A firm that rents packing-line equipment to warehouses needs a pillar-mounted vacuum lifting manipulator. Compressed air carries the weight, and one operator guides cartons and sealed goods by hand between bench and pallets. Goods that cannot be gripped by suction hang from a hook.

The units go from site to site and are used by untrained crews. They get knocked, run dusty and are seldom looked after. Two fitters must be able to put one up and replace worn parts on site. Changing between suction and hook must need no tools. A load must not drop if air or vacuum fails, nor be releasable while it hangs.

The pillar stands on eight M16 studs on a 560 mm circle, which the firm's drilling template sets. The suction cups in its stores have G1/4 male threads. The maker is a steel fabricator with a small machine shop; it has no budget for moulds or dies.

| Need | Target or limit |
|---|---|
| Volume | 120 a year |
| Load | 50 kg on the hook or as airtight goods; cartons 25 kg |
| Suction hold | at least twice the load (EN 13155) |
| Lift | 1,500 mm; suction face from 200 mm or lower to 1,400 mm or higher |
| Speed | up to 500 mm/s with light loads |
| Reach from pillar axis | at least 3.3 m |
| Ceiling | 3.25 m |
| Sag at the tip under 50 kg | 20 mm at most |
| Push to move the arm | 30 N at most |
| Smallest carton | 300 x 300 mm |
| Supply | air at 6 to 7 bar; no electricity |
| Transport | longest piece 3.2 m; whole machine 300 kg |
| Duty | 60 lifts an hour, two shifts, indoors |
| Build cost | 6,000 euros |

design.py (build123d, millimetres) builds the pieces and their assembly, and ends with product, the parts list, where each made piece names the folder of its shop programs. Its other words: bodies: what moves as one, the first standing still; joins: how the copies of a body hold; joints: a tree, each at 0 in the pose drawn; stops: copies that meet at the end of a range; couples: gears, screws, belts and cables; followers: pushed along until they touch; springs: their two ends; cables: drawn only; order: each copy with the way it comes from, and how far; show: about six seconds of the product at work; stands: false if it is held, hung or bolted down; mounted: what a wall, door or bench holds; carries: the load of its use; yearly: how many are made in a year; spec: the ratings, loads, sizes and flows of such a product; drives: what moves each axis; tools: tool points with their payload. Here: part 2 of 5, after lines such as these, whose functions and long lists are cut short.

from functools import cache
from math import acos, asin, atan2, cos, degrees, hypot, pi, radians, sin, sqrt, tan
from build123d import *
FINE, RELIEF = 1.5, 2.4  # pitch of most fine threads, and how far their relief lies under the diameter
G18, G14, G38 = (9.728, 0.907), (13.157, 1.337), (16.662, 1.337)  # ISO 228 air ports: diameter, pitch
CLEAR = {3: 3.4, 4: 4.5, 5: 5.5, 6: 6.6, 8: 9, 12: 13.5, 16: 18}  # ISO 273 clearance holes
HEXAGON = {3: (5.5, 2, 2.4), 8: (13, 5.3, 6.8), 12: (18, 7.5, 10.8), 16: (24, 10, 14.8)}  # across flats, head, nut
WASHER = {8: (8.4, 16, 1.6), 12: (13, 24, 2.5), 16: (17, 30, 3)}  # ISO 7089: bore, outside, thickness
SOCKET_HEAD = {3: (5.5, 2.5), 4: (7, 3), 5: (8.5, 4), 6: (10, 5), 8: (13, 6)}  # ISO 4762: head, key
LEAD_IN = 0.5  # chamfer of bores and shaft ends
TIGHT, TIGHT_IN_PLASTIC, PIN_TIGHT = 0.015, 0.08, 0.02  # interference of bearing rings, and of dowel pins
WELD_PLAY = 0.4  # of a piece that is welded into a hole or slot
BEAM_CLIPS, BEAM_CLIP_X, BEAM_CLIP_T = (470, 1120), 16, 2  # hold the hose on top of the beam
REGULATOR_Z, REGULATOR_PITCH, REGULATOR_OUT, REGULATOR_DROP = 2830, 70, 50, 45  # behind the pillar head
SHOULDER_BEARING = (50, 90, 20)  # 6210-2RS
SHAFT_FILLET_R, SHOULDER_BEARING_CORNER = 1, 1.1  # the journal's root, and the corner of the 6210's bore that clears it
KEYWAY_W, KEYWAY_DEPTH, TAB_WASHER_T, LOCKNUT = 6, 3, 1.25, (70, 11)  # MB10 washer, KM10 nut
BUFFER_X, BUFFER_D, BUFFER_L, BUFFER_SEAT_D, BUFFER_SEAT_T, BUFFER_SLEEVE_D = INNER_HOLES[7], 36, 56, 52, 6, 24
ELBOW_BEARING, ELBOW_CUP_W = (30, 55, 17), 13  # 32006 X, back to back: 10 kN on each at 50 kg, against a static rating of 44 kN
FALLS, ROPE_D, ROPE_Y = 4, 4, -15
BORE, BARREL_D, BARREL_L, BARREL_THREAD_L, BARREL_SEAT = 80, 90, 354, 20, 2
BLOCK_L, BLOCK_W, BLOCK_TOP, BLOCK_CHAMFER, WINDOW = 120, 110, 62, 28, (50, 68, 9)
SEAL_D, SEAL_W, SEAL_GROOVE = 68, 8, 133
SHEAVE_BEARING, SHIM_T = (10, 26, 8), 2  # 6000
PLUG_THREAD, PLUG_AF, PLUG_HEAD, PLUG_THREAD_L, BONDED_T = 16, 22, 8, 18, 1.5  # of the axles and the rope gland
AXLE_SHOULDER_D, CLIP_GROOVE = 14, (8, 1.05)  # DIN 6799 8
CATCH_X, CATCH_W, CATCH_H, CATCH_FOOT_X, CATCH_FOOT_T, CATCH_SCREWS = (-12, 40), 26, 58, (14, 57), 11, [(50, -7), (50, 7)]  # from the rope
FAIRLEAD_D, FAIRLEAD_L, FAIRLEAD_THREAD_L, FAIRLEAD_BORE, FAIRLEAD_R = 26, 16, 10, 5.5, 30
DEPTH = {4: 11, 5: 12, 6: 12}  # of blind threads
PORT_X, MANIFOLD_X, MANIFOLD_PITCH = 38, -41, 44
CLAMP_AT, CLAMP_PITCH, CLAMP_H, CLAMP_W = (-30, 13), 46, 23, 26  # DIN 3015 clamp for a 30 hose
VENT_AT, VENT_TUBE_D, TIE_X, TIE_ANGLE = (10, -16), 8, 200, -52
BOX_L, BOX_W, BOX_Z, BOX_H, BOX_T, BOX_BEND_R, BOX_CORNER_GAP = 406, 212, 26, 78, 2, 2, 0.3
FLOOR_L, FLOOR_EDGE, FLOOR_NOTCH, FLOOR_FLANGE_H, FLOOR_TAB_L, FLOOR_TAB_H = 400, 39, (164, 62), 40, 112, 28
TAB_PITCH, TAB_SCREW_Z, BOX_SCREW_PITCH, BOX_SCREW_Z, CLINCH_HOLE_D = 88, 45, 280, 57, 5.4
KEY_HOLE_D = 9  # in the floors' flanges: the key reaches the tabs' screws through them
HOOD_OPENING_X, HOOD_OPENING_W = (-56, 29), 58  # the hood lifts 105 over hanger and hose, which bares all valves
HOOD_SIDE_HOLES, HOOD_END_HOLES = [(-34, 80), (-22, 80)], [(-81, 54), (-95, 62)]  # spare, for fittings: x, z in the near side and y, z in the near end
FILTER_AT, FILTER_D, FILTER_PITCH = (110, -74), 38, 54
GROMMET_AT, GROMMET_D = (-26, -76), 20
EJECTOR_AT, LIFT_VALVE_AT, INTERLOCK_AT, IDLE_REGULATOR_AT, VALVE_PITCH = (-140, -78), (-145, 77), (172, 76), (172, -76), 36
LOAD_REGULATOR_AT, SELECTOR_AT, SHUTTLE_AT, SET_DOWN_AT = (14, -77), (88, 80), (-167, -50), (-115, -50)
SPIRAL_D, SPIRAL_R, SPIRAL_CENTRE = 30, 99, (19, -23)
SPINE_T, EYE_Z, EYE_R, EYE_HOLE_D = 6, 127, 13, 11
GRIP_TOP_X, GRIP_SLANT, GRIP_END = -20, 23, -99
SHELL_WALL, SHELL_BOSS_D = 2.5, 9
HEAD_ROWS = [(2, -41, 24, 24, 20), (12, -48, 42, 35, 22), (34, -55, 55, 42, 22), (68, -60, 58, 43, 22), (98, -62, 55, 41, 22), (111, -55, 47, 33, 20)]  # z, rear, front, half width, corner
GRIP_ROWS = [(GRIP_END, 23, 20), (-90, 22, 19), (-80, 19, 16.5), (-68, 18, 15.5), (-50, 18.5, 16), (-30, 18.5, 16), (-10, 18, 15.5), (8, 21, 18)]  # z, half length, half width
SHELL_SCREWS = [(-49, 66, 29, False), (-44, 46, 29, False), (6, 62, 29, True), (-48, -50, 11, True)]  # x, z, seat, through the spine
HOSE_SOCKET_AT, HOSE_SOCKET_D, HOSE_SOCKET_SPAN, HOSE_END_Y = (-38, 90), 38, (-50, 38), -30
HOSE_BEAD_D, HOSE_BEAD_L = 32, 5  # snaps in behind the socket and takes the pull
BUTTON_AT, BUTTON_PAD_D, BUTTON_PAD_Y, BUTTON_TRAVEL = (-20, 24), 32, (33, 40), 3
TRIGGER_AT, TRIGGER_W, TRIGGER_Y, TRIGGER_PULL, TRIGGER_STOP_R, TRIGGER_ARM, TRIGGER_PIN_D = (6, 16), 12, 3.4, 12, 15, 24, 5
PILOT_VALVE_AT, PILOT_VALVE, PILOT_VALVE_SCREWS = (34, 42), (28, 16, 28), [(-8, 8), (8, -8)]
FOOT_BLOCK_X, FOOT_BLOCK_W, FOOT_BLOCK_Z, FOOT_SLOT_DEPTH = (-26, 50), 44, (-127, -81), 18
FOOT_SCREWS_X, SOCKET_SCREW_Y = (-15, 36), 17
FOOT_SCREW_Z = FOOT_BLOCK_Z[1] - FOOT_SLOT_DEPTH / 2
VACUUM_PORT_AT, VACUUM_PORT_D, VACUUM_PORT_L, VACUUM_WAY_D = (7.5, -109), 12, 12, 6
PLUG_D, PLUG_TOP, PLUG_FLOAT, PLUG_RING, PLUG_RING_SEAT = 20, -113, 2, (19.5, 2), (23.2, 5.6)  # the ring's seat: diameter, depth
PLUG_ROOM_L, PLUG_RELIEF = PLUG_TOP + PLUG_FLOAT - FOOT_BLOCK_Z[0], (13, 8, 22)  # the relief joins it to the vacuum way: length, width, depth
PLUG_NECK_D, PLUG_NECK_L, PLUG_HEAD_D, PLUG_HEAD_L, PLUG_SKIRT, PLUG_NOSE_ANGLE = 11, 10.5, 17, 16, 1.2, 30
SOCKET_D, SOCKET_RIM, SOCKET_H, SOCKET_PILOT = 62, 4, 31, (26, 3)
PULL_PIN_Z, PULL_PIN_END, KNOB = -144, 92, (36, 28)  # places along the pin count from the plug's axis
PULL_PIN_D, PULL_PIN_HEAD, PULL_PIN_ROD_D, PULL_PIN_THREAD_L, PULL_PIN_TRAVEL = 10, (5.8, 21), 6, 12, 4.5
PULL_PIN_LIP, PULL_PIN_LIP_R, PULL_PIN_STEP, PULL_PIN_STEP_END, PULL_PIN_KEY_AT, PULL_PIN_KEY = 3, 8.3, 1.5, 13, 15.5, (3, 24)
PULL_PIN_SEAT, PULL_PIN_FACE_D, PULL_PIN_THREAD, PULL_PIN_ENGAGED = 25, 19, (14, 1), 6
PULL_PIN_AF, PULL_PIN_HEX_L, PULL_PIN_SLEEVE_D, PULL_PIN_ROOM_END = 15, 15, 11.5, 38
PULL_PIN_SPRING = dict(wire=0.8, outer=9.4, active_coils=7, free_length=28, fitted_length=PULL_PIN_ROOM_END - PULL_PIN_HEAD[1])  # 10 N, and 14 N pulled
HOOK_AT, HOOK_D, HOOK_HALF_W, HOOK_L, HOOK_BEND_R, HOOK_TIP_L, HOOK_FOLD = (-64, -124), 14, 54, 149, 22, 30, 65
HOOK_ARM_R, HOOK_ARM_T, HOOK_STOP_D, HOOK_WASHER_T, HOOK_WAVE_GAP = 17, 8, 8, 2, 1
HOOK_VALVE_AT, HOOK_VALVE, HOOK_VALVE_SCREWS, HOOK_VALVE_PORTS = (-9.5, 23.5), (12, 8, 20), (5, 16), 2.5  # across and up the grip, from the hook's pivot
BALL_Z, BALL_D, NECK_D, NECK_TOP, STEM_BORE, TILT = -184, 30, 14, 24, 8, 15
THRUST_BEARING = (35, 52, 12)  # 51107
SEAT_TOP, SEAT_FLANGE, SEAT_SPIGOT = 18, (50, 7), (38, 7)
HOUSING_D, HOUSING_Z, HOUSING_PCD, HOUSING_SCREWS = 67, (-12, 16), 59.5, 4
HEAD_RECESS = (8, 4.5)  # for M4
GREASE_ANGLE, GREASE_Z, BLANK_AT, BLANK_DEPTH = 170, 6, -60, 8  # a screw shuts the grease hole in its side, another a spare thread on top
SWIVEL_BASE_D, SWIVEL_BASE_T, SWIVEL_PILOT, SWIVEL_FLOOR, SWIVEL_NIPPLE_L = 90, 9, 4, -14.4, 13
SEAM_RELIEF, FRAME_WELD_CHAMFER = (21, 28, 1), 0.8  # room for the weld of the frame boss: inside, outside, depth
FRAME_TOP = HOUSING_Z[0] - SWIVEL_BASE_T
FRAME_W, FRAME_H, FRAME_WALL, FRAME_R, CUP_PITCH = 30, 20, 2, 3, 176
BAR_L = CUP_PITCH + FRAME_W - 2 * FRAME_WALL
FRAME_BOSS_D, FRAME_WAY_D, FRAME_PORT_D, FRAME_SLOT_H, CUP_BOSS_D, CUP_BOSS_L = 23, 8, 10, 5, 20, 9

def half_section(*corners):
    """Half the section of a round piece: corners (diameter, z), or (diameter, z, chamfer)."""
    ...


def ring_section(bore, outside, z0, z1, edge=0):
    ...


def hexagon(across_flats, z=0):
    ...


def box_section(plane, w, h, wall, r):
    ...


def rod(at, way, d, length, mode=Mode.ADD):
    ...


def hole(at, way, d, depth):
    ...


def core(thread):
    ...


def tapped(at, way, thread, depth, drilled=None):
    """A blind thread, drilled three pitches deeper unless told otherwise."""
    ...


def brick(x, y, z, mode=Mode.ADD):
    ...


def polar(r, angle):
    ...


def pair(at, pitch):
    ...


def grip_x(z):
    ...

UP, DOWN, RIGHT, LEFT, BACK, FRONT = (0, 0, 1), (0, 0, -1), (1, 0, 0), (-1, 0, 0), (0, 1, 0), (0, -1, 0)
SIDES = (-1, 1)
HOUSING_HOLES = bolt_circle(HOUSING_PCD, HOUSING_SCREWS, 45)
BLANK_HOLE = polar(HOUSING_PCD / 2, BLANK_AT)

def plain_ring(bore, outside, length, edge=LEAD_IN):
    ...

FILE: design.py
def make_rope_fairlead():
    """The arm is drawn round by the rope: its trumpet takes up to 30 degrees of side pull on a radius of 7.5 rope diameters."""
    tip, relief = -FAIRLEAD_THREAD_L, PLUG_THREAD - RELIEF
    with BuildPart() as fairlead:
        revolve(half_section((FAIRLEAD_BORE, tip), (PLUG_THREAD, tip, 1), (PLUG_THREAD, -2 * FINE), (relief, -2 * FINE), (relief, 0), (FAIRLEAD_D, 0), (FAIRLEAD_D, FAIRLEAD_L, 1), (FAIRLEAD_BORE, FAIRLEAD_L)), Axis.Z)
        with BuildSketch(Plane.XZ):
            Rectangle(FAIRLEAD_D / 2, FAIRLEAD_L, align=Align.MIN)
            with Locations((FAIRLEAD_BORE / 2 + FAIRLEAD_R, 0)):
                Circle(FAIRLEAD_R, mode=Mode.SUBTRACT)
        revolve(axis=Axis.Z, mode=Mode.SUBTRACT)
    return fairlead.part


def flange(start, way, length, height, up, wider=0):
    """A bend of the box's sheet and the wall beyond it. start: the middle of the line where the bend begins, on the outer face; up: 1 or -1."""
    outer = BOX_BEND_R + BOX_T
    plane = Plane(start, x_dir=way, z_dir=Vector(way).cross(Vector(0, 0, up)))
    with BuildSketch(plane) as bend:
        with Locations((0, outer)):
            Circle(outer)
            Circle(BOX_BEND_R, mode=Mode.SUBTRACT)
        Rectangle(outer, outer, align=Align.MIN, mode=Mode.INTERSECT)
    extrude(bend.sketch, length / 2, both=True)
    with BuildSketch(plane) as wall:
        with Locations((BOX_BEND_R, outer)):
            Rectangle(BOX_T, height - outer, align=Align.MIN)
    extrude(wall.sketch, length / 2 + wider, both=True)


BOX_BEND = BOX_BEND_R + BOX_T
HOOD_TOP = (BOX_L - 2 * BOX_BEND, BOX_W - 2 * BOX_BEND)
HOOD_NOTCH_D = BARREL_D + 2


def make_hood():
    top = BOX_Z + BOX_H
    with BuildPart() as hood:
        with BuildSketch(Plane.XY.offset(top)):
            Rectangle(*HOOD_TOP)
            with Locations((sum(HOOD_OPENING_X) / 2, 0)):
                SlotOverall(HOOD_OPENING_X[1] - HOOD_OPENING_X[0], HOOD_OPENING_W, mode=Mode.SUBTRACT)
        extrude(amount=-BOX_T)
        for side in SIDES:
            flange((side * HOOD_TOP[0] / 2, 0, top), (side, 0, 0), HOOD_TOP[1], BOX_H, -1, BOX_BEND_R - BOX_CORNER_GAP)
            flange((0, side * HOOD_TOP[1] / 2, top), (0, side, 0), HOOD_TOP[0], BOX_H, -1, BOX_BEND_R - BOX_CORNER_GAP)
        hole((-BOX_L, 0, 0), RIGHT, HOOD_NOTCH_D, 2 * BOX_L)
        for side in SIDES:
            hole((side * BOX_SCREW_PITCH / 2, -BOX_W, BOX_SCREW_Z), BACK, CLEAR[4], 2 * BOX_W)
        for x, z in HOOD_SIDE_HOLES:
            hole((x, 0, z), FRONT, CLEAR[4], BOX_W)
        for y, z in HOOD_END_HOLES:
            hole((0, y, z), RIGHT, CLEAR[4], BOX_L)
    return hood.part


FLOOR_OUT, FLOOR_IN = BOX_W / 2 - BOX_T - BOX_BEND, BLOCK_W / 2 + BOX_BEND  # where its two bends begin
NEAR_FLOOR_HOLES = [(FILTER_AT, FILTER_D + 1), (GROMMET_AT, GROMMET_D), *[(at, CLEAR[4]) for at in pair(FILTER_AT, FILTER_PITCH)],
                    *[(at, CLEAR[4]) for valve in (EJECTOR_AT, IDLE_REGULATOR_AT, LOAD_REGULATOR_AT, SHUTTLE_AT, SET_DOWN_AT) for at in pair(valve, VALVE_PITCH)]]
FAR_FLOOR_HOLES = [(at, CLEAR[4]) for valve in (LIFT_VALVE_AT, INTERLOCK_AT, SELECTOR_AT) for at in pair(valve, VALVE_PITCH)]


def floor_outline(side, holes):
    with BuildSketch() as outline:
        with Locations((0, side * (FLOOR_EDGE + FLOOR_OUT) / 2)):
            Rectangle(FLOOR_L, FLOOR_OUT - FLOOR_EDGE)
        Rectangle(FLOOR_NOTCH[0], 2 * FLOOR_NOTCH[1], mode=Mode.SUBTRACT)
        with Locations((0, side * (FLOOR_IN + FLOOR_OUT) / 2)):
            Rectangle(FLOOR_TAB_L, FLOOR_OUT - FLOOR_IN)
        for at, d in holes:
            with Locations(at):
                Circle(d / 2, mode=Mode.SUBTRACT)
    return outline.sketch


def box_floor(side, holes):
    """Screwed to the centre block by its tab; the hood is screwed to its flange."""
    with BuildPart() as floor:
        extrude(Plane.XY.offset(BOX_Z) * floor_outline(side, holes), BOX_T, dir=UP)
        flange((0, side * FLOOR_OUT, BOX_Z), (0, side, 0), FLOOR_L, FLOOR_FLANGE_H, 1)
        flange((0, side * FLOOR_IN, BOX_Z), (0, -side, 0), FLOOR_TAB_L, FLOOR_TAB_H, 1)
        for x in SIDES:
            hole((x * TAB_PITCH / 2, 0, TAB_SCREW_Z), (0, side, 0), CLEAR[5], FLOOR_IN)
            hole((x * TAB_PITCH / 2, side * FLOOR_OUT, TAB_SCREW_Z), (0, side, 0), KEY_HOLE_D, BOX_W)
            hole((x * BOX_SCREW_PITCH / 2, side * FLOOR_OUT, BOX_SCREW_Z), (0, side, 0), CLINCH_HOLE_D, BOX_W)
    return floor.part


def make_near_floor():
    return box_floor(-1, NEAR_FLOOR_HOLES)


def make_far_floor():
    return box_floor(1, FAR_FLOOR_HOLES)


# ================================================================ handle
HOOK_STOP_PLAY = 0.4
TRIGGER_STOP_AT = (TRIGGER_AT[0], TRIGGER_AT[1] + TRIGGER_STOP_R)
PILOT_VALVE_HOLES = [(PILOT_VALVE_AT[0] + x, PILOT_VALVE_AT[1] + z) for x, z in PILOT_VALVE_SCREWS]
SPINE_DRILLED = [*[(at, CLEAR[3]) for at in PILOT_VALVE_HOLES], *[((x, z), CLEAR[3]) for x, z, _, through in SHELL_SCREWS if through], *[((x, FOOT_SCREW_Z), CLEAR[5]) for x in FOOT_SCREWS_X]]
SPINE_REAMED = [(at, TRIGGER_PIN_D - PIN_TIGHT) for at in (TRIGGER_AT, TRIGGER_STOP_AT)]
HOOK_VALVE_PLACE = Pos(HOOK_AT[0], -(SPINE_T + HOOK_VALVE[1]) / 2, HOOK_AT[1]) * Rot(0, GRIP_SLANT, 0) * Pos(HOOK_VALVE_AT[0], 0, HOOK_VALVE_AT[1])
SPINE_TAPPED = [tuple((HOOK_VALVE_PLACE * Pos(HOOK_VALVE_PORTS, 0, z)).position)[::2] for z in HOOK_VALVE_SCREWS]


def spine_outline():
    """The load runs through it from the rope's link, down the grip, into the foot block."""
    front, rear, foot_top = 11, -12, FOOT_BLOCK_Z[1]
    foot_bottom, nose = foot_top - FOOT_SLOT_DEPTH, PILOT_VALVE_AT[0] + PILOT_VALVE[0] / 2
    over = degrees(HOOK_STOP_PLAY / 2 / HOOK_ARM_R)
    with BuildSketch() as outline:
        Polygon((-EYE_R, EYE_Z), (-EYE_R, 40), (grip_x(10) + rear, 10), (grip_x(-108) + rear, -108), (HOOK_AT[0] + 13, HOOK_AT[1]), (grip_x(foot_bottom) + 20, foot_bottom), (FOOT_BLOCK_X[1], foot_bottom),
                (FOOT_BLOCK_X[1], foot_top), (grip_x(foot_top) + front + 4, foot_top), (grip_x(-70) + front, -70), (grip_x(8) + front, 8), (16, 8), (nose, 30), (nose, 58), (EYE_R, 80), (EYE_R, EYE_Z), align=None)
        with Locations((0, EYE_Z)):
            Circle(EYE_R)
            Circle(EYE_HOLE_D / 2, mode=Mode.SUBTRACT)
        with Locations(HOOK_AT):
            Circle(13)
            SlotArc(Edge.make_circle(HOOK_ARM_R, start_angle=180 - HOOK_FOLD, end_angle=180), HOOK_STOP_D + 11)
            SlotArc(Edge.make_circle(HOOK_ARM_R, start_angle=180 - HOOK_FOLD + over, end_angle=180 - over), HOOK_STOP_D + HOOK_STOP_PLAY, mode=Mode.SUBTRACT)
            Circle((HOOK_D + 0.3) / 2, mode=Mode.SUBTRACT)
    return outline.sketch


def make_spine():
    with BuildPart() as spine:
        extrude(spine_outline(), SPINE_T, dir=UP)
        for at, d in SPINE_DRILLED + SPINE_REAMED:
            hole((*at, 0), UP, d, SPINE_T)
        for at in SPINE_TAPPED:
            hole((*at, 0), UP, 3, SPINE_T)  # M3 for the hook valve
    return spine.part


@cache
def handle_body(wall):
    """Head and grip, smaller all round by wall; the grip's lower end stays open."""
    with BuildPart() as body:
        for k, (z, rear, front, half, r) in enumerate(HEAD_ROWS):
            end = {0: wall, len(HEAD_ROWS) - 1: -wall}.get(k, 0)
            with BuildSketch(Plane.XY.offset(z + end)):
                with Locations(((rear + front) / 2, 0)):
                    RectangleRounded(front - rear - 2 * wall, 2 * (half - wall), r - wall)
        loft()
        for k, (z, length, width) in enumerate(GRIP_ROWS):
            z += {0: -wall, len(GRIP_ROWS) - 1: wall}.get(k, 0)
            with BuildSketch(Plane.XY.offset(z)):
                with Locations((grip_x(z), 0)):
                    Ellipse(length - wall, width - wall)
        loft()
        near, far = HOSE_SOCKET_SPAN
        rod((HOSE_SOCKET_AT[0], near + wall, HOSE_SOCKET_AT[1]), BACK, HOSE_SOCKET_D - 2 * wall, far - near - 2 * wall)
    return body.part


def handle_shell(side):
    skin, far = handle_body(0), 80
    spine_face, trigger_face, ledge = SPINE_T / 2, TRIGGER_Y + TRIGGER_W + 0.4, HOSE_END_Y - HOSE_BEAD_L - 0.3
    with BuildPart() as bosses:
        for x, z, _, through in SHELL_SCREWS:
            rod((x, side * spine_face if through else spine_face, z), (0, side, 0), SHELL_BOSS_D, far)
        rod((TRIGGER_AT[0], side * trigger_face, TRIGGER_AT[1]), (0, side, 0), SHELL_BOSS_D, far)
        if side < 0:
            rod((HOSE_SOCKET_AT[0], ledge, HOSE_SOCKET_AT[1]), FRONT, HOSE_SOCKET_D - SHELL_WALL, ledge - HOSE_SOCKET_SPAN[0] - 1)
        add(handle_body(SHELL_WALL / 2), mode=Mode.INTERSECT)
    with BuildPart() as shell:
        add(skin)
        add(handle_body(SHELL_WALL), mode=Mode.SUBTRACT)
        brick((-far - 20, far), (0, -side * far), (-120, 140), Mode.SUBTRACT)
        add(bosses.part)
        for x, z in [BUTTON_AT, HOSE_SOCKET_AT] if side > 0 else [BUTTON_AT]:  # seats of the release valves and, on the left, of the vacuum gauge
            rod((x, side * BUTTON_PAD_Y[0], z), (0, side, 0), BUTTON_PAD_D, BUTTON_PAD_Y[1] - BUTTON_PAD_Y[0])
            hole((x, side * BUTTON_PAD_Y[1], z), (0, side, 0), BUTTON_PAD_D - 5, far)
            hole((x, side * BUTTON_PAD_Y[0], z), (0, -side, 0), BUTTON_PAD_D - 3, 9)
            hole((x, 0, z), (0, side, 0), 16.4, far)
        hole((TRIGGER_AT[0], 0, TRIGGER_AT[1]), (0, side, 0), TRIGGER_PIN_D + 0.4, trigger_face + 6)
        brick((-EYE_R - 0.5, EYE_R + 0.5), (-spine_face - 0.3, spine_face + 0.3), (100, 120), Mode.SUBTRACT)  # for the spine's eye
        brick((TRIGGER_AT[0] - 13, TRIGGER_AT[0] + 13), (-trigger_face, trigger_face), (-8, 9), Mode.SUBTRACT)  # for the triggers
        brick((grip_x(GRIP_END), 0), (-spine_face - 0.3, 12.5 if side > 0 else 0), (GRIP_END - 1, FOOT_BLOCK_Z[1] + 2), Mode.SUBTRACT)  # for the spine's foot and the vacuum tube
        for x, z, seat, _ in SHELL_SCREWS:
            if side < 0:
                hole((x, spine_face, z), FRONT, CLEAR[3], far)
                hole((x, -seat, z), FRONT, 6.2, far)
            else:
                hole((x, spine_face, z), BACK, 4, 10)  # for an M3 insert
        if side < 0:
            hole((HOSE_SOCKET_AT[0], HOSE_END_Y, HOSE_SOCKET_AT[1]), FRONT, SPIRAL_D, far)
    return shell.part


def make_right_shell():
    return handle_shell(-1)


def make_left_shell():
    return handle_shell(1)


TRIGGER_FACE = 5  # from the pivot to the face that presses the valve
TRIGGER_PAIR_W = 2 * (TRIGGER_Y + TRIGGER_W)
DOWN_PAD_TOP, UP_PAD_TOP = -49, -18  # one pad for each finger, 13 apart, for either hand


def trigger(blade, pad_top, pad_start):
    """Drawn about its pivot: the blade hangs down, the arm stands up. Under pad_top the blade is as wide as the pair."""
    over = degrees(0.2 / TRIGGER_STOP_R)
    with BuildPart() as lever:
        with BuildSketch():
            add(blade)
            Polygon((-5, -4), (TRIGGER_FACE, -8), (TRIGGER_FACE, TRIGGER_ARM + 4), (-3, TRIGGER_ARM + 4), (-11, TRIGGER_STOP_R), align=None)
            Circle(7)
            Circle((TRIGGER_PIN_D + 0.3) / 2, mode=Mode.SUBTRACT)
            SlotArc(Edge.make_circle(TRIGGER_STOP_R, start_angle=90 + over, end_angle=90 + TRIGGER_PULL - over), TRIGGER_PIN_D + 0.4, mode=Mode.SUBTRACT)
        extrude(amount=TRIGGER_W, dir=UP)
        with BuildSketch(Plane.XY.offset(pad_start)):
            add(blade)
            with Locations((0, pad_top)):
                Rectangle(60, 60, align=(Align.CENTER, Align.MAX), mode=Mode.INTERSECT)
        extrude(amount=TRIGGER_PAIR_W, dir=UP)
    return lever.part


def make_trigger():
    """The long one lowers the load."""
    with BuildSketch() as blade:
        with BuildLine():
            Polyline((2, -62), (-1, -64), (-7, -66), (-9, -58))
            ThreePointArc((-9, -58), (-5, -30), (-5, -4))
            Line((-5, -4), (TRIGGER_FACE, -8))
            ThreePointArc((TRIGGER_FACE, -8), (2, -38), (2, -62))
        make_face()
    return trigger(blade.sketch, DOWN_PAD_TOP, TRIGGER_W - TRIGGER_PAIR_W)


def make_up_trigger():
    """The short one raises it. Its pad stands before the long blade, and clears it at full pull."""
    with BuildSketch() as blade:
        with BuildLine():
            Polyline((16, -36), (11, -36), (9, UP_PAD_TOP), (-5, -4), (TRIGGER_FACE, -8), (15, UP_PAD_TOP))
            ThreePointArc((15, UP_PAD_TOP), (14.5, -27), (16, -36))
        make_face()
    return trigger(blade.sketch, UP_PAD_TOP, 0)


FOOT_SLOT_W, PILOT_RECESS, VACUUM_WAY_L = SPINE_T + 0.2, (SOCKET_PILOT[0], SOCKET_PILOT[1] + 0.3), -FOOT_BLOCK_X[0]
PLUG_RELIEF_Y = (PLUG_RELIEF[0] - PLUG_RELIEF[1]) / 2


def make_foot_block():
    bottom, top, half = *FOOT_BLOCK_Z, FOOT_BLOCK_W / 2
    with BuildPart() as block:
        with BuildSketch(Plane.XY.offset(bottom)):
            with Locations((sum(FOOT_BLOCK_X) / 2, 0)):
                Rectangle(FOOT_BLOCK_X[1] - FOOT_BLOCK_X[0], FOOT_BLOCK_W)
        extrude(amount=top - bottom)
        brick(FOOT_BLOCK_X, (-FOOT_SLOT_W / 2, FOOT_SLOT_W / 2), (top - FOOT_SLOT_DEPTH, top), Mode.SUBTRACT)
        hole((0, 0, bottom), UP, PLUG_D, PLUG_ROOM_L)  # 20 mm quick coupling: its floor stops the plug 2 past the lock
        with BuildSketch(Plane.XY.offset(bottom)):
            with Locations((0, PLUG_RELIEF_Y)):
                SlotOverall(*PLUG_RELIEF[:2], rotation=90)
        extrude(amount=PLUG_RELIEF[2], mode=Mode.SUBTRACT)
        hole((0, 0, bottom), UP, *PLUG_RING_SEAT)  # the socket's pilot shuts the O-ring in
        hole((0, 0, bottom), UP, *PILOT_RECESS)
        hole((FOOT_BLOCK_X[0], *VACUUM_PORT_AT), RIGHT, VACUUM_PORT_D, VACUUM_PORT_L)
        hole((FOOT_BLOCK_X[0], *VACUUM_PORT_AT), RIGHT, VACUUM_WAY_D, VACUUM_WAY_L)
        for side in SIDES:
            hole((0, side * SOCKET_SCREW_Y, bottom), UP, CLEAR[5], top - bottom)
        for x in FOOT_SCREWS_X:
            hole((x, 0, FOOT_SCREW_Z), FRONT, CLEAR[5], half)
            hole((x, 0, FOOT_SCREW_Z), BACK, 5, half)
    return block.part


PULL_PIN_DROP, KEY_HOLE_L = PULL_PIN_Z - FOOT_BLOCK_Z[0], PULL_PIN_KEY[1] + 1.5
PULL_PIN_TAPPED = PULL_PIN_ENGAGED + 1.5 * PULL_PIN_THREAD[1]
PULL_PIN_DRILLED = PULL_PIN_TAPPED + 1.5 * PULL_PIN_THREAD[1]


def make_coupling_socket():
    pilot_d, pilot_h = SOCKET_PILOT[0] - 0.1, SOCKET_PILOT[1]
    with BuildPart() as socket:
        with Locations((0, 0, -SOCKET_RIM)):
            Sphere(SOCKET_D / 2)
        brick((-SOCKET_D, SOCKET_D), (-SOCKET_D, SOCKET_D), (-SOCKET_H, -SOCKET_RIM), Mode.INTERSECT)
        revolve(half_section((0, -SOCKET_RIM), (SOCKET_D, -SOCKET_RIM), (SOCKET_D, 0, LEAD_IN), (pilot_d, 0), (pilot_d, pilot_h, LEAD_IN), (0, pilot_h)), Axis.Z)
        revolve(half_section((0, -SOCKET_H), (PLUG_D + 2, -SOCKET_H), (PLUG_D, 1 - SOCKET_H), (PLUG_D, pilot_h), (0, pilot_h)), Axis.Z, mode=Mode.SUBTRACT)
        hole((-PULL_PIN_SEAT, 0, PULL_PIN_DROP), LEFT, PULL_PIN_FACE_D, SOCKET_D)
        tapped((-PULL_PIN_SEAT, 0, PULL_PIN_DROP), RIGHT, PULL_PIN_THREAD, PULL_PIN_TAPPED, PULL_PIN_DRILLED)
        hole((0, 0, PULL_PIN_DROP), LEFT, PULL_PIN_D, SOCKET_D)
        hole((-PULL_PIN_KEY_AT, 0, 0), DOWN, PULL_PIN_KEY[0] - PIN_TIGHT, KEY_HOLE_L)
        for side in SIDES:
            tapped((0, side * SOCKET_SCREW_Y, 0), DOWN, 5, DEPTH[5])
    return socket.part


KNOB_AT, KEY_SLOT_W = PULL_PIN_END + 0.5, PULL_PIN_KEY[0] + 0.1
KEY_SLOT_AT, KEY_SLOT_L = PULL_PIN_KEY_AT - PULL_PIN_TRAVEL / 2, PULL_PIN_TRAVEL + KEY_SLOT_W


def make_pull_pin():
    """x is up. The plug's head lies on its flat lip, with 30 MPa at 50 kg. The cap's skirt hangs behind the lip, so the pin comes out only when the frame is lifted."""
    d, (tip, back), end = PULL_PIN_D - 0.04, PULL_PIN_HEAD, KNOB_AT + PULL_PIN_THREAD_L
    with BuildPart() as pin:
        revolve(half_section((0, tip), (d, tip, 0.2), (d, back, 0.3), (PULL_PIN_ROD_D, back), (PULL_PIN_ROD_D, end, 0.6), (0, end)), Axis.Z)
        brick((PULL_PIN_LIP, d), (-d, d), (0, PULL_PIN_STEP_END), Mode.SUBTRACT)
        with BuildSketch(Plane.YZ.offset(PULL_PIN_STEP)):
            Rectangle(2 * d, 2 * PULL_PIN_STEP_END)
            Circle(PULL_PIN_LIP_R, mode=Mode.SUBTRACT)
        extrude(amount=d, mode=Mode.SUBTRACT)
        with BuildSketch(Plane.YZ):  # the key in this slot holds the lip upright, and ends the travel both ways
            with Locations((0, KEY_SLOT_AT)):
                SlotOverall(KEY_SLOT_L, KEY_SLOT_W, rotation=90)
        extrude(amount=d, both=True, mode=Mode.SUBTRACT)
    return pin.part


PULL_PIN_RELIEF, PULL_PIN_BORES = (PULL_PIN_THREAD[0] - 1.6, 1.5), (PULL_PIN_D + 0.1, PULL_PIN_ROD_D + 0.2)


def make_pull_pin_body():
    (d, _), (relief, relief_l), (room, guide) = PULL_PIN_THREAD, PULL_PIN_RELIEF, PULL_PIN_BORES
    seat, tip, hex_end, corners = PULL_PIN_SEAT, PULL_PIN_SEAT - PULL_PIN_ENGAGED, PULL_PIN_SEAT + PULL_PIN_HEX_L, PULL_PIN_AF + 3
    with BuildPart() as body:
        revolve(half_section((room, tip), (d, tip, 0.6), (d, seat - relief_l), (relief, seat - relief_l), (relief, seat), (corners, seat), (corners, hex_end, 1.5), (PULL_PIN_SLEEVE_D, hex_end),
                             (PULL_PIN_SLEEVE_D, PULL_PIN_END, LEAD_IN), (guide, PULL_PIN_END), (guide, PULL_PIN_ROOM_END), (room, PULL_PIN_ROOM_END)), Axis.Z)
        extrude(hexagon(PULL_PIN_AF), PULL_PIN_END, mode=Mode.INTERSECT)
    return body.part


def make_pull_pin_spring():
    outer, wire = PULL_PIN_SPRING["outer"], PULL_PIN_SPRING["wire"]
    return plain_ring(outer - 2 * wire, outer, PULL_PIN_SPRING["fitted_length"], 0)


HOOK_END_Y = SPINE_T / 2 + HOOK_WAVE_GAP  # the flat washer seats on the rod's end, and the wave washer in the gap presses with 340 N: 1 N m of friction, against 0.35 of the hook's weight

def make_hook():
    """Its first leg is the pivot. Folded up it lies round the foot block; folded down it hangs under the rope."""
    r, bow = HOOK_BEND_R, HOOK_L - HOOK_HALF_W
    with BuildPart() as hook:
        with BuildLine() as path:
            Line((0, HOOK_END_Y), (0, r - HOOK_HALF_W))
            JernArc((0, r - HOOK_HALF_W), (0, -1), r, 90)
            Line((r, -HOOK_HALF_W), (bow, -HOOK_HALF_W))
            JernArc((bow, -HOOK_HALF_W), (1, 0), HOOK_HALF_W, 180)
            Line((bow, HOOK_HALF_W), (bow - HOOK_TIP_L, HOOK_HALF_W))
        with BuildSketch(Plane.XZ.offset(-HOOK_END_Y)):
            Circle(HOOK_D / 2)
        sweep(path=path.line)
        tapped((0, HOOK_END_Y, 0), FRONT, 6, DEPTH[6])
    return hook.part


def make_hook_arm():
    with BuildPart() as arm:
        with BuildSketch():
            with Locations((-HOOK_ARM_R / 2, 0)):
                SlotCenterToCenter(HOOK_ARM_R, HOOK_STOP_D + 12)
            Circle(HOOK_D / 2 + 6)
            Circle((HOOK_D + WELD_PLAY) / 2, mode=Mode.SUBTRACT)
            with Locations((-HOOK_ARM_R, 0)):
                Circle((HOOK_STOP_D - PIN_TIGHT) / 2, mode=Mode.SUBTRACT)
        extrude(amount=HOOK_ARM_T)
    return arm.part


# ================================================================ ball swivel and cup frame
PLUG_HEAD_Z = PULL_PIN_Z + PULL_PIN_LIP - BALL_Z
LOCK_GROOVE = (PLUG_HEAD_Z - PLUG_NECK_L, PLUG_HEAD_Z)
RING_GROOVE_W, RING_GROOVE_DEPTH = 2, 1.2  # for a cord of 1.5


def ring_groove(z):
    return z - RING_GROOVE_W / 2, z + RING_GROOVE_W / 2


def make_ball_stem():
    """The load hangs on the underside of its head."""
    d, (low, high), top = PLUG_D - 0.06, LOCK_GROOVE, PLUG_HEAD_Z + PLUG_HEAD_L
    with BuildPart() as stem:
        Sphere(BALL_D / 2)
        revolve(half_section((0, 0), (NECK_D, 0), (NECK_D, NECK_TOP), (d, NECK_TOP), (d, low), (PLUG_NECK_D, low), (PLUG_NECK_D, high), (PLUG_HEAD_D, high), (PLUG_HEAD_D, top, LEAD_IN), (0, top)), Axis.Z)
        brick((-BALL_D, BALL_D), (-BALL_D, BALL_D), (-BALL_D, 1 - BALL_D / 2), Mode.SUBTRACT)
        hole((0, 0, -BALL_D), UP, STEM_BORE, top + BALL_D)
    return stem.part


PLUG_CAP_BORE = PLUG_HEAD_D + 0.04


def make_plug_cap():
    """Bonded over the stem's head, it carries no load. Its nose pushes the pull pin back and leads into the O-ring; its skirt locks the pin."""
    d, skirt, floor, top = PLUG_D - 0.06, PLUG_HEAD_Z - PLUG_SKIRT, PLUG_HEAD_Z + PLUG_HEAD_L, PLUG_TOP - BALL_Z
    nose = (PLUG_D - PLUG_NECK_D) / 2 / tan(radians(PLUG_NOSE_ANGLE))
    with BuildPart() as cap:
        revolve(half_section((PLUG_CAP_BORE, skirt), (d, skirt, 0.2), (d, top - nose), (PLUG_NECK_D, top), (STEM_BORE, top), (STEM_BORE, floor), (PLUG_CAP_BORE, floor)), Axis.Z)
    return cap.part


BALL_RING_Z, BALL_RING_GROOVE_D, SEAT_RING_Z = -2.2, BALL_D + 2.1, -11


def make_ball_seat():
    """The ball pulls up into it; the stem's neck meets its cone at full tilt."""
    neck, (flange_d, flange_h), (spigot_d, spigot_h), room = THRUST_BEARING[0] + TIGHT_IN_PLASTIC, SEAT_FLANGE, SEAT_SPIGOT, BALL_D + 0.1
    cone = lambda z: NECK_D / cos(radians(TILT)) + 2 * z * tan(radians(TILT)) + 0.05
    bottom, spigot = -flange_h - spigot_h, spigot_d - 0.15
    with BuildPart() as seat:
        revolve(half_section((room, bottom, LEAD_IN), (spigot, bottom, LEAD_IN), (spigot, -flange_h), (flange_d, -flange_h), (flange_d, 0), (neck, 0), (neck, SEAT_TOP, 1), (cone(SEAT_TOP), SEAT_TOP),
                             (cone(5), 5), (room - 4, 0), (room, 0)), Axis.Z)
        Sphere(room / 2, mode=Mode.SUBTRACT)
        revolve(ring_section(BALL_D, BALL_RING_GROOVE_D, *ring_groove(BALL_RING_Z)), Axis.Z, mode=Mode.SUBTRACT)
        revolve(ring_section(spigot_d - 2 * RING_GROOVE_DEPTH, spigot_d, *ring_groove(SEAT_RING_Z)), Axis.Z, mode=Mode.SUBTRACT)
    return seat.part


def make_swivel_housing():
    (bottom, top), (neck, outside, height) = HOUSING_Z, THRUST_BEARING
    seat = outside + 0.05
    with BuildPart() as housing:
        revolve(half_section((seat, bottom, LEAD_IN), (HOUSING_D, bottom), (HOUSING_D, top, 1.5), (neck + 0.3, top), (neck + 0.3, height, LEAD_IN), (seat, height)), Axis.Z)
        for x, y in HOUSING_HOLES:
            tapped((x, y, bottom), UP, 4, DEPTH[4])
        tapped((*BLANK_HOLE, top), DOWN, 4, BLANK_DEPTH)
        hole((0, 0, GREASE_Z), (*polar(1, GREASE_ANGLE), 0), 4, HOUSING_D)
    return housing.part


def make_swivel_base():
    face, pilot, tip, relief = HOUSING_Z[0], THRUST_BEARING[1] - 0.1, FRAME_TOP - SWIVEL_NIPPLE_L, FRAME_TOP - 1.5 * FINE
    with BuildPart() as base:
        revolve(half_section((STEM_BORE, tip), (PLUG_THREAD, tip, 1), (PLUG_THREAD, relief), (PLUG_THREAD - RELIEF, relief), (PLUG_THREAD - RELIEF, FRAME_TOP), (SWIVEL_BASE_D, FRAME_TOP, LEAD_IN), (SWIVEL_BASE_D, face, 2),
                             (pilot, face), (pilot, face + SWIVEL_PILOT, LEAD_IN), (SEAT_SPIGOT[0], face + SWIVEL_PILOT, LEAD_IN), (SEAT_SPIGOT[0], SWIVEL_FLOOR), (STEM_BORE, SWIVEL_FLOOR)), Axis.Z)
        revolve(ring_section(*SEAM_RELIEF[:2], FRAME_TOP, FRAME_TOP + SEAM_RELIEF[2]), Axis.Z, mode=Mode.SUBTRACT)
        for x, y in HOUSING_HOLES:
            hole((x, y, FRAME_TOP), UP, CLEAR[4], SWIVEL_BASE_T)
            hole((x, y, FRAME_TOP), UP, *HEAD_RECESS)
    return base.part


def make_frame_bar():
    """The frame's tubes are welded airtight, and are the vacuum line."""
    with BuildPart() as bar:
        extrude(box_section(Plane.YZ, FRAME_W, FRAME_H, FRAME_WALL, FRAME_R), BAR_L / 2, both=True)
        hole((0, 0, 0), BACK, FRAME_PORT_D, FRAME_W)
        for side in SIDES:
            hole((side * CUP_PITCH / 2, 0, 0), DOWN, FRAME_WAY_D, FRAME_H)
    return bar.part


def make_cross_bar():
    with BuildPart() as bar:
        extrude(box_section(Plane.YZ, FRAME_W, FRAME_H, FRAME_WALL, FRAME_R), (CUP_PITCH - FRAME_W) / 2, both=True)
        hole((0, 0, 0), UP, FRAME_BOSS_D + WELD_PLAY, FRAME_H)
    return bar.part


def make_frame_cap():
    with BuildPart() as cap:
        with BuildSketch():
            RectangleRounded(FRAME_W - 1, FRAME_H - 1, FRAME_R - 0.5)
        extrude(amount=FRAME_WALL)
    return cap.part


FRAME_BOSS_L = FRAME_H - FRAME_WALL
FRAME_RING_SEAT, FRAME_THREAD_L = (19.6, 1.15), SWIVEL_NIPPLE_L + 2.5


def make_frame_boss():
    """It stands on the floor of the cross bar; the slot in its foot lets the vacuum into the tube. The O-ring's seat and the thread are cut after welding."""
    bore = core((PLUG_THREAD, FINE))
    with BuildPart() as boss:
        revolve(half_section((bore, -FRAME_BOSS_L), (FRAME_BOSS_D, -FRAME_BOSS_L, LEAD_IN), (FRAME_BOSS_D, 0, FRAME_WELD_CHAMFER), (bore, 0)), Axis.Z)
        hole((0, 0, 0), DOWN, *FRAME_RING_SEAT)
        hole((0, 0, 0), DOWN, PLUG_THREAD, FRAME_THREAD_L)
        brick((-FRAME_W, FRAME_W), (-FRAME_WAY_D / 2, FRAME_WAY_D / 2), (-FRAME_BOSS_L, FRAME_SLOT_H - FRAME_BOSS_L), Mode.SUBTRACT)
    return boss.part


def make_cup_boss():
    with BuildPart() as boss:
        revolve(half_section((G14[0], 0), (CUP_BOSS_D, 0, LEAD_IN), (CUP_BOSS_D, CUP_BOSS_L, LEAD_IN), (G14[0], CUP_BOSS_L)), Axis.Z)  # G1/4 for the cup
    return boss.part


# ================================================================ bought parts, to their catalogue sizes
def shank(d, length):
    return half_section((0, -length), (d, -length, min(0.12 * d, 0.6)), (d, 0), (0, 0))


def hexagon_with_chamfers(across_flats, height):
    with BuildPart() as part:
        extrude(hexagon(across_flats), height)
        revolve(ring_section(0, across_flats * 1.16, 0, height, across_flats * 0.08), Axis.Z, mode=Mode.INTERSECT)
    return part.part


def hexagon_bolt(d, length):
    with BuildPart() as bolt:
        add(hexagon_with_chamfers(*HEXAGON[d][:2]))
        revolve(shank(d, length), Axis.Z)
    return bolt.part


def nut(d, across_flats=None, height=None, insert=0):
    across_flats, height = across_flats or HEXAGON[d][0], height or HEXAGON[d][2]
    with BuildPart() as part:
        add(hexagon_with_chamfers(across_flats, height))
        if insert:
            rod((0, 0, height), UP, across_flats * 0.93, insert)
        hole((0, 0, 0), UP, d, height + insert)
    return part.part


def washer(d):
    return plain_ring(*WASHER[d], 0)


def cap_screw(d, length):
    head, key = SOCKET_HEAD[d]
    with BuildPart() as screw:
        revolve(half_section((0, 0), (head, 0), (head, d, d / 10), (0, d)), Axis.Z)
        revolve(shank(d, length), Axis.Z)
        extrude(hexagon(key, 0.45 * d), d, mode=Mode.SUBTRACT)
    return screw.part


def button_screw(d, length):
    with BuildPart() as screw:
        revolve(half_section((0, 0), (1.9 * d, 0), (1.9 * d, 0.08 * d), (1.72 * d, 0.22 * d), (0.78 * d, 0.55 * d), (0, 0.55 * d)), Axis.Z)
        revolve(shank(d, length), Axis.Z)
        extrude(hexagon(0.62 * d, 0.2 * d), d, mode=Mode.SUBTRACT)
    return screw.part


def set_screw(d, length):
    with BuildPart() as screw:
        revolve(shank(d, length), Axis.Z)
        extrude(hexagon(d / 2), -d / 2, mode=Mode.SUBTRACT)
    return screw.part


def threaded_rod(d, length):
    with BuildPart() as stud:
        revolve(shank(d, length), Axis.Z)
    return stud.part


def dowel(d, length):
    return plain_ring(0, d, length, d / 10)


def o_ring(bore, cord):
    with BuildPart() as ring:
        Torus((bore + cord) / 2, cord / 2)
    return ring.part


def disc_springs(stack):
    return plain_ring(stack["bore"], stack["outer"], stack["fitted"], 0)


def inner_ring(bore, outside, width):
    return plain_ring(bore, bore + 0.32 * (outside - bore), width, 0)


def make_shoulder_inner_ring():
    with BuildPart() as ring:
        add(inner_ring(*SHOULDER_BEARING))
        chamfer(ring.edges().filter_by(GeomType.CIRCLE).group_by(SortBy.RADIUS)[0], SHOULDER_BEARING_CORNER)
    return ring.part


def outer_ring(bore, outside, width, recess=0.5):
    """With its balls and seals, which lie back from the faces."""
    inside, land = bore + 0.32 * (outside - bore) + 0.6, outside - 0.25 * (outside - bore)
    with BuildPart() as ring:
        revolve(half_section((inside, recess), (land, recess), (land, 0), (outside, 0, 0.3), (outside, width, 0.3), (land, width), (land, width - recess), (inside, width - recess)), Axis.Z)
    return ring.part


def make_bearing_cup():
    """The outer ring of the tapered roller bearing; z = 0 is its thick face."""
    outside = ELBOW_BEARING[1]
    with BuildPart() as cup:
        revolve(half_section((outside - 9, 0), (outside, 0, LEAD_IN), (outside, ELBOW_CUP_W, 0.3), (outside - 2.5, ELBOW_CUP_W)), Axis.Z)
    return cup.part


def make_bearing_cone():
    """Its inner ring, with rollers and cage."""
    bore, outside, width = ELBOW_BEARING
    with BuildPart() as cone:
        revolve(half_section((bore, 0), (bore + 6, 0), (outside - 8.6, 1), (outside - 2.6, ELBOW_CUP_W), (bore + 13, width - 2), (bore + 13, width), (bore, width)), Axis.Z)
    return cone.part


def make_locknut():
    outside, height = LOCKNUT
    with BuildPart() as part:
        revolve(half_section((SHOULDER_BEARING[0], 0), (outside, 0, 3), (outside, height, 1), (SHOULDER_BEARING[0], height)), Axis.Z)
        with PolarLocations(outside / 2, 4):
            Box(5, 6, 3 * height, mode=Mode.SUBTRACT)
    return part.part


def make_tab_washer():
    bore = SHOULDER_BEARING[0] + 0.2
    with BuildPart() as part:
        with BuildSketch():
            Circle(30.5)
            with PolarLocations(31, 13):
                Rectangle(12, 5.8)
            Circle(bore / 2, mode=Mode.SUBTRACT)
            with Locations((-bore / 2, 0)):
                Rectangle(5, KEYWAY_W - 0.3)
        extrude(amount=TAB_WASHER_T)
    return part.part


def make_clip():
    with BuildPart() as clip:
        with BuildSketch():
            Circle(8)
            Circle(CLIP_GROOVE[0] / 2, mode=Mode.SUBTRACT)
            Rectangle(10, 6.5, align=(Align.MIN, Align.CENTER), mode=Mode.SUBTRACT)
        extrude(amount=1)
    return clip.part


def make_insert():
    with BuildPart() as insert:
        revolve(ring_section(3, 4, -6, 0), Axis.Z)
    return insert.part


def make_clinch_nut():
    with BuildPart() as part:
        revolve(half_section((4, -0.9), (CLINCH_HOLE_D, -0.9), (CLINCH_HOLE_D, 0), (7.9, 0), (7.9, 2), (4, 2)), Axis.Z)
    return part.part


HOSE_D, FERRULE_D, FERRULE_L, COLLET_L = 16, 20, 26, 4


def collet(at, way, tube):
    """A push-in port for a tube of that diameter."""
    rod(at, way, tube + 4, COLLET_L)


def make_regulator():
    """Filter-regulator with automatic drain and gauge, on a wall bracket; G3/8. It vents backward when the stop is shut."""
    y, z = REGULATOR_OUT, -REGULATOR_DROP
    with BuildPart() as unit:
        brick((-45, 45), (0, 3), (z - 20, 12))
        brick((-26, 26), (3, y + 26), (z - 26, z + 26))
        with Locations((0, y, z)):
            add(plain_ring(0, 42, 92, 3))
            with Locations((0, 0, -150)):
                add(plain_ring(0, 48, 130, 10))
        rod((0, y, z - 165), UP, 12, 20)
        rod((0, y + 26, z), BACK, 42, 24)
        rod((-70, y, z), RIGHT, FERRULE_D, 140)
        for side in SIDES:
            hole((side * REGULATOR_PITCH / 2, 0, 0), BACK, CLEAR[6], 3)
    return unit.part


def make_beam_clip():
    """A saddle with one foot; the hose lies along y."""
    room, width = HOSE_D + 0.5, 14
    with BuildPart() as clip:
        with BuildSketch(Plane.XZ):
            SlotOverall(2 * (room + BEAM_CLIP_T), room + 2 * BEAM_CLIP_T, rotation=90)
            Rectangle(BEAM_CLIP_X + 7, BEAM_CLIP_T, align=Align.MIN)
            SlotOverall(2 * room, room, rotation=90, mode=Mode.SUBTRACT)
            Rectangle(4 * room, 2 * room, align=(Align.CENTER, Align.MAX), mode=Mode.SUBTRACT)
        extrude(amount=width / 2, both=True)
        hole((BEAM_CLIP_X, 0, 0), UP, CLEAR[5], BEAM_CLIP_T)
    return clip.part


UNION_HEX, UNION_L, UNION_ELBOW_H, UNION_ELBOW_L, UNION_HEADING = 12, 63, 33, 70, 128


def make_union_rotor():
    with BuildPart() as rotor:
        extrude(hexagon(22), UNION_HEX)
        revolve(shank(G38[0], 11), Axis.Z)
        rod((0, 0, UNION_HEX), UP, 16, 30)
        rod((0, 0, UNION_HEX + 10.5), UP, 19, 6)
        hole((0, 0, -11), UP, 9, 60)
    return rotor.part


def make_union_body():
    with BuildPart() as body:
        rod((0, 0, 0), UP, 23, UNION_L)
        extrude(hexagon(23, UNION_L - 18), 18)
        extrude(hexagon(23, 4), 14)
        hole((0, 0, 0), UP, 16.1, 30)
        hole((0, 0, 9.95), UP, 19.1, 6.1)
        hole((0, 0, 0), UP, 9, UNION_L)
        hole((0, 0, UNION_L), DOWN, G38[0], 13)
    return body.part


def make_union_elbow():
    with BuildPart() as elbow:
        revolve(shank(G38[0], 11), Axis.Z)
        extrude(hexagon(20), 10)
        rod((0, 0, 0), UP, 19, UNION_ELBOW_H)
        with Locations((0, 0, UNION_ELBOW_H)):
            Sphere(10.5)
        rod((0, 0, UNION_ELBOW_H), RIGHT, 17, UNION_ELBOW_L)
        rod((UNION_ELBOW_L, 0, UNION_ELBOW_H), LEFT, FERRULE_D + 2, 30)
        hole((0, 0, -11), UP, 9, UNION_ELBOW_H + 11)
        hole((-3, 0, UNION_ELBOW_H), RIGHT, 8, UNION_ELBOW_L + 3)
    return elbow.part


BARB_L = 38


def make_hose_barb():
    with BuildPart() as barb:
        revolve(shank(G14[0], 10), Axis.Z)
        extrude(hexagon(17), 12)
        rod((0, 0, 12), UP, FERRULE_D, BARB_L - 12)
        rod((0, 0, BARB_L - 14), UP, FERRULE_D + 3, 8)
        rod((FERRULE_D / 2 + 4, -9, BARB_L - 10), BACK, 8, 18)  # the clamp's worm screw
        hole((0, 0, -10), UP, 8, BARB_L + 10)
    return barb.part


def make_parking_pin():
    with BuildPart() as pin:
        revolve(half_section((0, -55), (10, -55, 1), (10, 0), (20, 0), (20, 3), (0, 3)), Axis.Z)
    return pin.part


def make_parking_knob():
    with BuildPart() as knob:
        revolve(half_section((0, 3), (20, 3), (18, 16), (30, 21, 1), (30, 32, 3), (0, 32)), Axis.Z)
    return knob.part


def make_buffer():
    with BuildPart() as buffer:
        revolve(half_section((0, 0), (BUFFER_D, 0), (BUFFER_D, BUFFER_L, 2), (0, BUFFER_L)), Axis.Z)
        hole((0, 0, 0), UP, 8, 12)
    return buffer.part


def make_piston_seal():
    """A U-cup, its lips toward the pressure."""
    with BuildPart() as seal:
        revolve(half_section((SEAL_D - 0.6, 0), (SEAL_D + 3, 0), (SEAL_D + 6, 3.5), (BORE - 3, 0), (BORE + 1, 0), (BORE - 0.4, SEAL_W - 1), (SEAL_D, SEAL_W - 1)), Axis.Z)
    return seal.part


ROPE_EYE_L, ROPE_EYE_RISE = 32, 10


def make_rope_eye():
    with BuildPart() as eye:
        with Locations((0, 0, -SHEAVE_BEARING[2] / 2)):
            add(plain_ring(0, 22, SHEAVE_BEARING[2]))
        rod((0, 0, 0), RIGHT, 6.3, ROPE_EYE_L)
        rod((ROPE_EYE_L, 0, 0), LEFT, 7.3, 10)  # the sleeve
        hole((0, 0, -5), UP, SHEAVE_BEARING[0] + 0.2, 10)
    return eye.part


def make_rope_catch():
    """The rope runs straight through it and turns a flyweight wheel; z = 0 is the face of its foot."""
    with BuildPart() as unit:
        with BuildSketch(Plane.XZ) as outline:
            with Locations((CATCH_X[0], -CATCH_H)):
                Rectangle(CATCH_X[1] - CATCH_X[0], CATCH_H - CATCH_FOOT_T, align=Align.MIN)
            fillet(outline.vertices().group_by(Axis.Y)[0].sort_by(Axis.X)[-1], 20)
            with Locations((CATCH_FOOT_X[0], -CATCH_FOOT_T)):
                Rectangle(CATCH_FOOT_X[1] - CATCH_FOOT_X[0], CATCH_FOOT_T, align=Align.MIN)
        extrude(amount=CATCH_W / 2, both=True)
        hole((0, 0, 0), DOWN, ROPE_D + 1, CATCH_H)
        hole((0, 0, -CATCH_H), UP, PLUG_THREAD, FAIRLEAD_THREAD_L + 3)
        for x, y in CATCH_SCREWS:
            hole((x, y, 0), DOWN, CLEAR[5], CATCH_FOOT_T)
    return unit.part


MANIFOLD_H, MANIFOLD_INLET = 26, 62


def make_manifold():
    with BuildPart() as unit:
        brick((-17, 17), (-30, 30), (0, MANIFOLD_H))
        rod((0, 0, 0), UP, FERRULE_D, MANIFOLD_INLET)
        collet((17, -16, 13), RIGHT, 8)
        collet((-17, -8, 13), LEFT, 6)
        collet((7, -30, 13), FRONT, 4)
        for side in SIDES:
            hole((0, side * MANIFOLD_PITCH / 2, 0), UP, CLEAR[4], MANIFOLD_H)
    return unit.part


def make_check_valve():
    """Pilot-operated, screwed straight into the cylinder port; its two side ports are open to the cylinder, through nozzles of 1 and 2.5."""
    with BuildPart() as valve:
        revolve(shank(G14[0], 10), Axis.Z)
        rod((0, 0, 0), UP, 21, 24)
        extrude(hexagon(17, 24), 11)
        rod((0, 0, 13), BACK, 13, 22)
        rod((0, 0, 29), BACK, 8, 16)
        rod((0, 0, 29), FRONT, 10, 16)
        rod((0, 0, 13), RIGHT, 8, 16)
    return valve.part


def valve_body(length, width, height, ports):
    """A valve that stands on the floor of the box, with two M4 threads underneath."""
    with BuildPart() as unit:
        with BuildSketch():
            RectangleRounded(length, width, 2)
        extrude(amount=height)
        for at, way, tube in ports:
            collet(at, way, tube)
        for x, y in pair((0, 0), VALVE_PITCH):
            hole((x, y, 0), UP, 4, 8)
    return unit.part


def make_lift_valve():
    return valve_body(80, 34, 60, [((40, 8, 47), RIGHT, 8), ((40, 8, 17), RIGHT, 8), ((40, -9, 10), RIGHT, 4), ((40, -9, 34), RIGHT, 4), ((40, -9, 52), RIGHT, 4)])


def make_interlock_valve():
    """Load and idle pressure and the vacuum come in at the front; the port at its end is its outlet."""
    return valve_body(50, 30, 52, [((10, -15, 44), FRONT, 8), ((10, -15, 26), FRONT, 6), ((-18, -15, 44), FRONT, 4), ((-25, 9, 17), LEFT, 8)])


BLEED_PORT = (0, -15, 24)


def make_hook_selector():
    """The interlock's air passes from end to end; the hook's signal changes it for the load regulator's. The threaded port is open to its outlet."""
    with BuildPart() as unit:
        add(valve_body(46, 30, 52, [((23, 5, 17), RIGHT, 8), ((-23, 5, 17), LEFT, 8), ((12, -15, 44), FRONT, 8), ((-12, -15, 44), FRONT, 4)]))
        hole(BLEED_PORT, BACK, 5, 7)
    return unit.part


def make_bleed_throttle():
    with BuildPart() as unit:
        revolve(shank(5, 5), Axis.Z)
        extrude(hexagon(9), 6)
        rod((0, 0, 6), UP, 9, 16)
        rod((0, 0, 11), RIGHT, 7, 14)  # its needle
    return unit.part


def small_regulator(*ports):
    """Its ports: the supply in, the supply on, and its outlet."""
    with BuildPart() as unit:
        add(valve_body(46, 30, 52, ports))
        rod((0, 0, 52), UP, 16, 16)  # its knob
    return unit.part


def make_load_regulator():
    """Its second port is an outlet too, and feeds the hook selector."""
    return small_regulator(((-6, 15, 44), BACK, 8), ((10, 15, 44), BACK, 8), ((23, -8, 44), RIGHT, 8))


def make_idle_regulator():
    return small_regulator(((-23, -9, 44), LEFT, 8), ((10, 15, 44), BACK, 8), ((10, 15, 26), BACK, 6))


def make_shuttle_valve():
    """Supply and cylinder come in at the back; on top are its outlet, and a tapping of the cylinder's side."""
    return valve_body(46, 16, 30, [((-13, 8, 24), BACK, 6), ((11, 8, 24), BACK, 6), ((-13, 2, 30), UP, 6), ((15, 0, 30), UP, 4)])


def make_set_down_valve():
    """From its far end: the cylinder's pressure, release signal out, release signal in."""
    return valve_body(46, 16, 30, [((x, 0, 30), UP, 4) for x in (-11, 1, 13)])


def make_ejector():
    with BuildPart() as unit:
        add(valve_body(92, 32, 44, [((-40, -10, 44), UP, 6), ((46, -7, 16), RIGHT, 8), ((26, 0, 44), UP, 4)]))
        rod((-46, 0, 22), LEFT, 24, 11)  # silencer
    return unit.part


FILTER_HEAD_H, FILTER_BOWL_L, FILTER_NECK_L, FILTER_ELBOW_DROP, FILTER_ELBOW_L = 34, 34, 22, 19, 75


def make_filter_head():
    with BuildPart() as head:
        brick((-33, 33), (-20, 16), (0, FILTER_HEAD_H))
        collet((-33, -13, 16), LEFT, 8)
        collet((10, 0, FILTER_HEAD_H), UP, 4)
        rod((0, 0, 0), DOWN, 24, FILTER_BOWL_L - 6)  # the element
        for x, y in pair((0, 0), FILTER_PITCH):
            hole((x, y, 0), UP, 4, 8)
    return head.part


def make_filter_bowl():
    with BuildPart() as bowl:
        revolve(half_section((FILTER_D - 5, 0), (FILTER_D, 0), (FILTER_D, -FILTER_BOWL_L, 2), (12, -FILTER_BOWL_L), (12, 3 - FILTER_BOWL_L), (FILTER_D - 5, 3 - FILTER_BOWL_L)), Axis.Z)
    return bowl.part


def make_filter_neck():
    with BuildPart() as neck:
        revolve(half_section((12, 0), (34, 0), (34, -7), (28, -7), (28, -11), (32, -11), (32, -16), (24, -FILTER_NECK_L), (12, -FILTER_NECK_L)), Axis.Z)
    return neck.part


def make_filter_elbow():
    with BuildPart() as elbow:
        rod((0, 0, 0), DOWN, 17, FILTER_ELBOW_DROP)
        with Locations((0, 0, -FILTER_ELBOW_DROP)):
            Sphere(9.5)
        rod((0, 0, -FILTER_ELBOW_DROP), LEFT, 16, FILTER_ELBOW_L)
        rod((-FILTER_ELBOW_L, 0, -FILTER_ELBOW_DROP), RIGHT, 20, 26)
    return elbow.part


VENT_ELBOW_H, VENT_ELBOW_L, VENT_ELBOW_ANGLE = 15, 26, -22


def make_vent_elbow():
    with BuildPart() as elbow:
        revolve(shank(G18[0], 7), Axis.Z)
        extrude(hexagon(14), 6)
        rod((0, 0, 0), UP, 11, VENT_ELBOW_H)
        with Locations((0, 0, VENT_ELBOW_H)):
            Sphere(7)
        rod((0, 0, VENT_ELBOW_H), RIGHT, 12, VENT_ELBOW_L)
        hole((0, 0, -7), UP, 5, VENT_ELBOW_H + 7)
        hole((-2, 0, VENT_ELBOW_H), RIGHT, 4.5, VENT_ELBOW_L + 2)
    return elbow.part


def make_vent_filter():
    with BuildPart() as unit:
        brick((-14, 14), (0, 16), (-26, 8))
        rod((0, 8, -26), DOWN, 14, 22)
        for side in SIDES:
            collet((side * 14, 8, -17), (side, 0, 0), 8)
        hole((0, 0, 0), BACK, CLEAR[5], 16)
    return unit.part


TIED_AT = polar((BARREL_D + VENT_TUBE_D) / 2 + 0.5, TIE_ANGLE)


def make_cable_tie():
    """Round a barrel and its vent tube."""
    with BuildPart() as tie:
        with BuildSketch(Plane.YZ) as loop:
            Circle(BARREL_D / 2)
            with Locations(TIED_AT):
                Circle(VENT_TUBE_D / 2 + 0.5)
            inside = make_hull()
            offset(amount=1.2)
            add(inside, mode=Mode.SUBTRACT)
        extrude(amount=2.4, both=True)
    return tie.part


def make_clamp_half():
    with BuildPart() as half:
        brick((-29, 29), (-CLAMP_W / 2, CLAMP_W / 2), (0.3, CLAMP_H))
        hole((0, -CLAMP_W, 0), BACK, SPIRAL_D, 2 * CLAMP_W)
        for x, y in pair((0, 0), CLAMP_PITCH):
            hole((x, y, 0), UP, CLEAR[5], CLAMP_H)
    return half.part


def make_grommet():
    lip = GROMMET_D + 5
    with BuildPart() as grommet:
        revolve(half_section((15, -2), (lip, -2, 1), (lip, 0), (GROMMET_D, 0), (GROMMET_D, BOX_T), (lip, BOX_T), (lip, BOX_T + 2, 1), (15, BOX_T + 2)), Axis.Z)
    return grommet.part
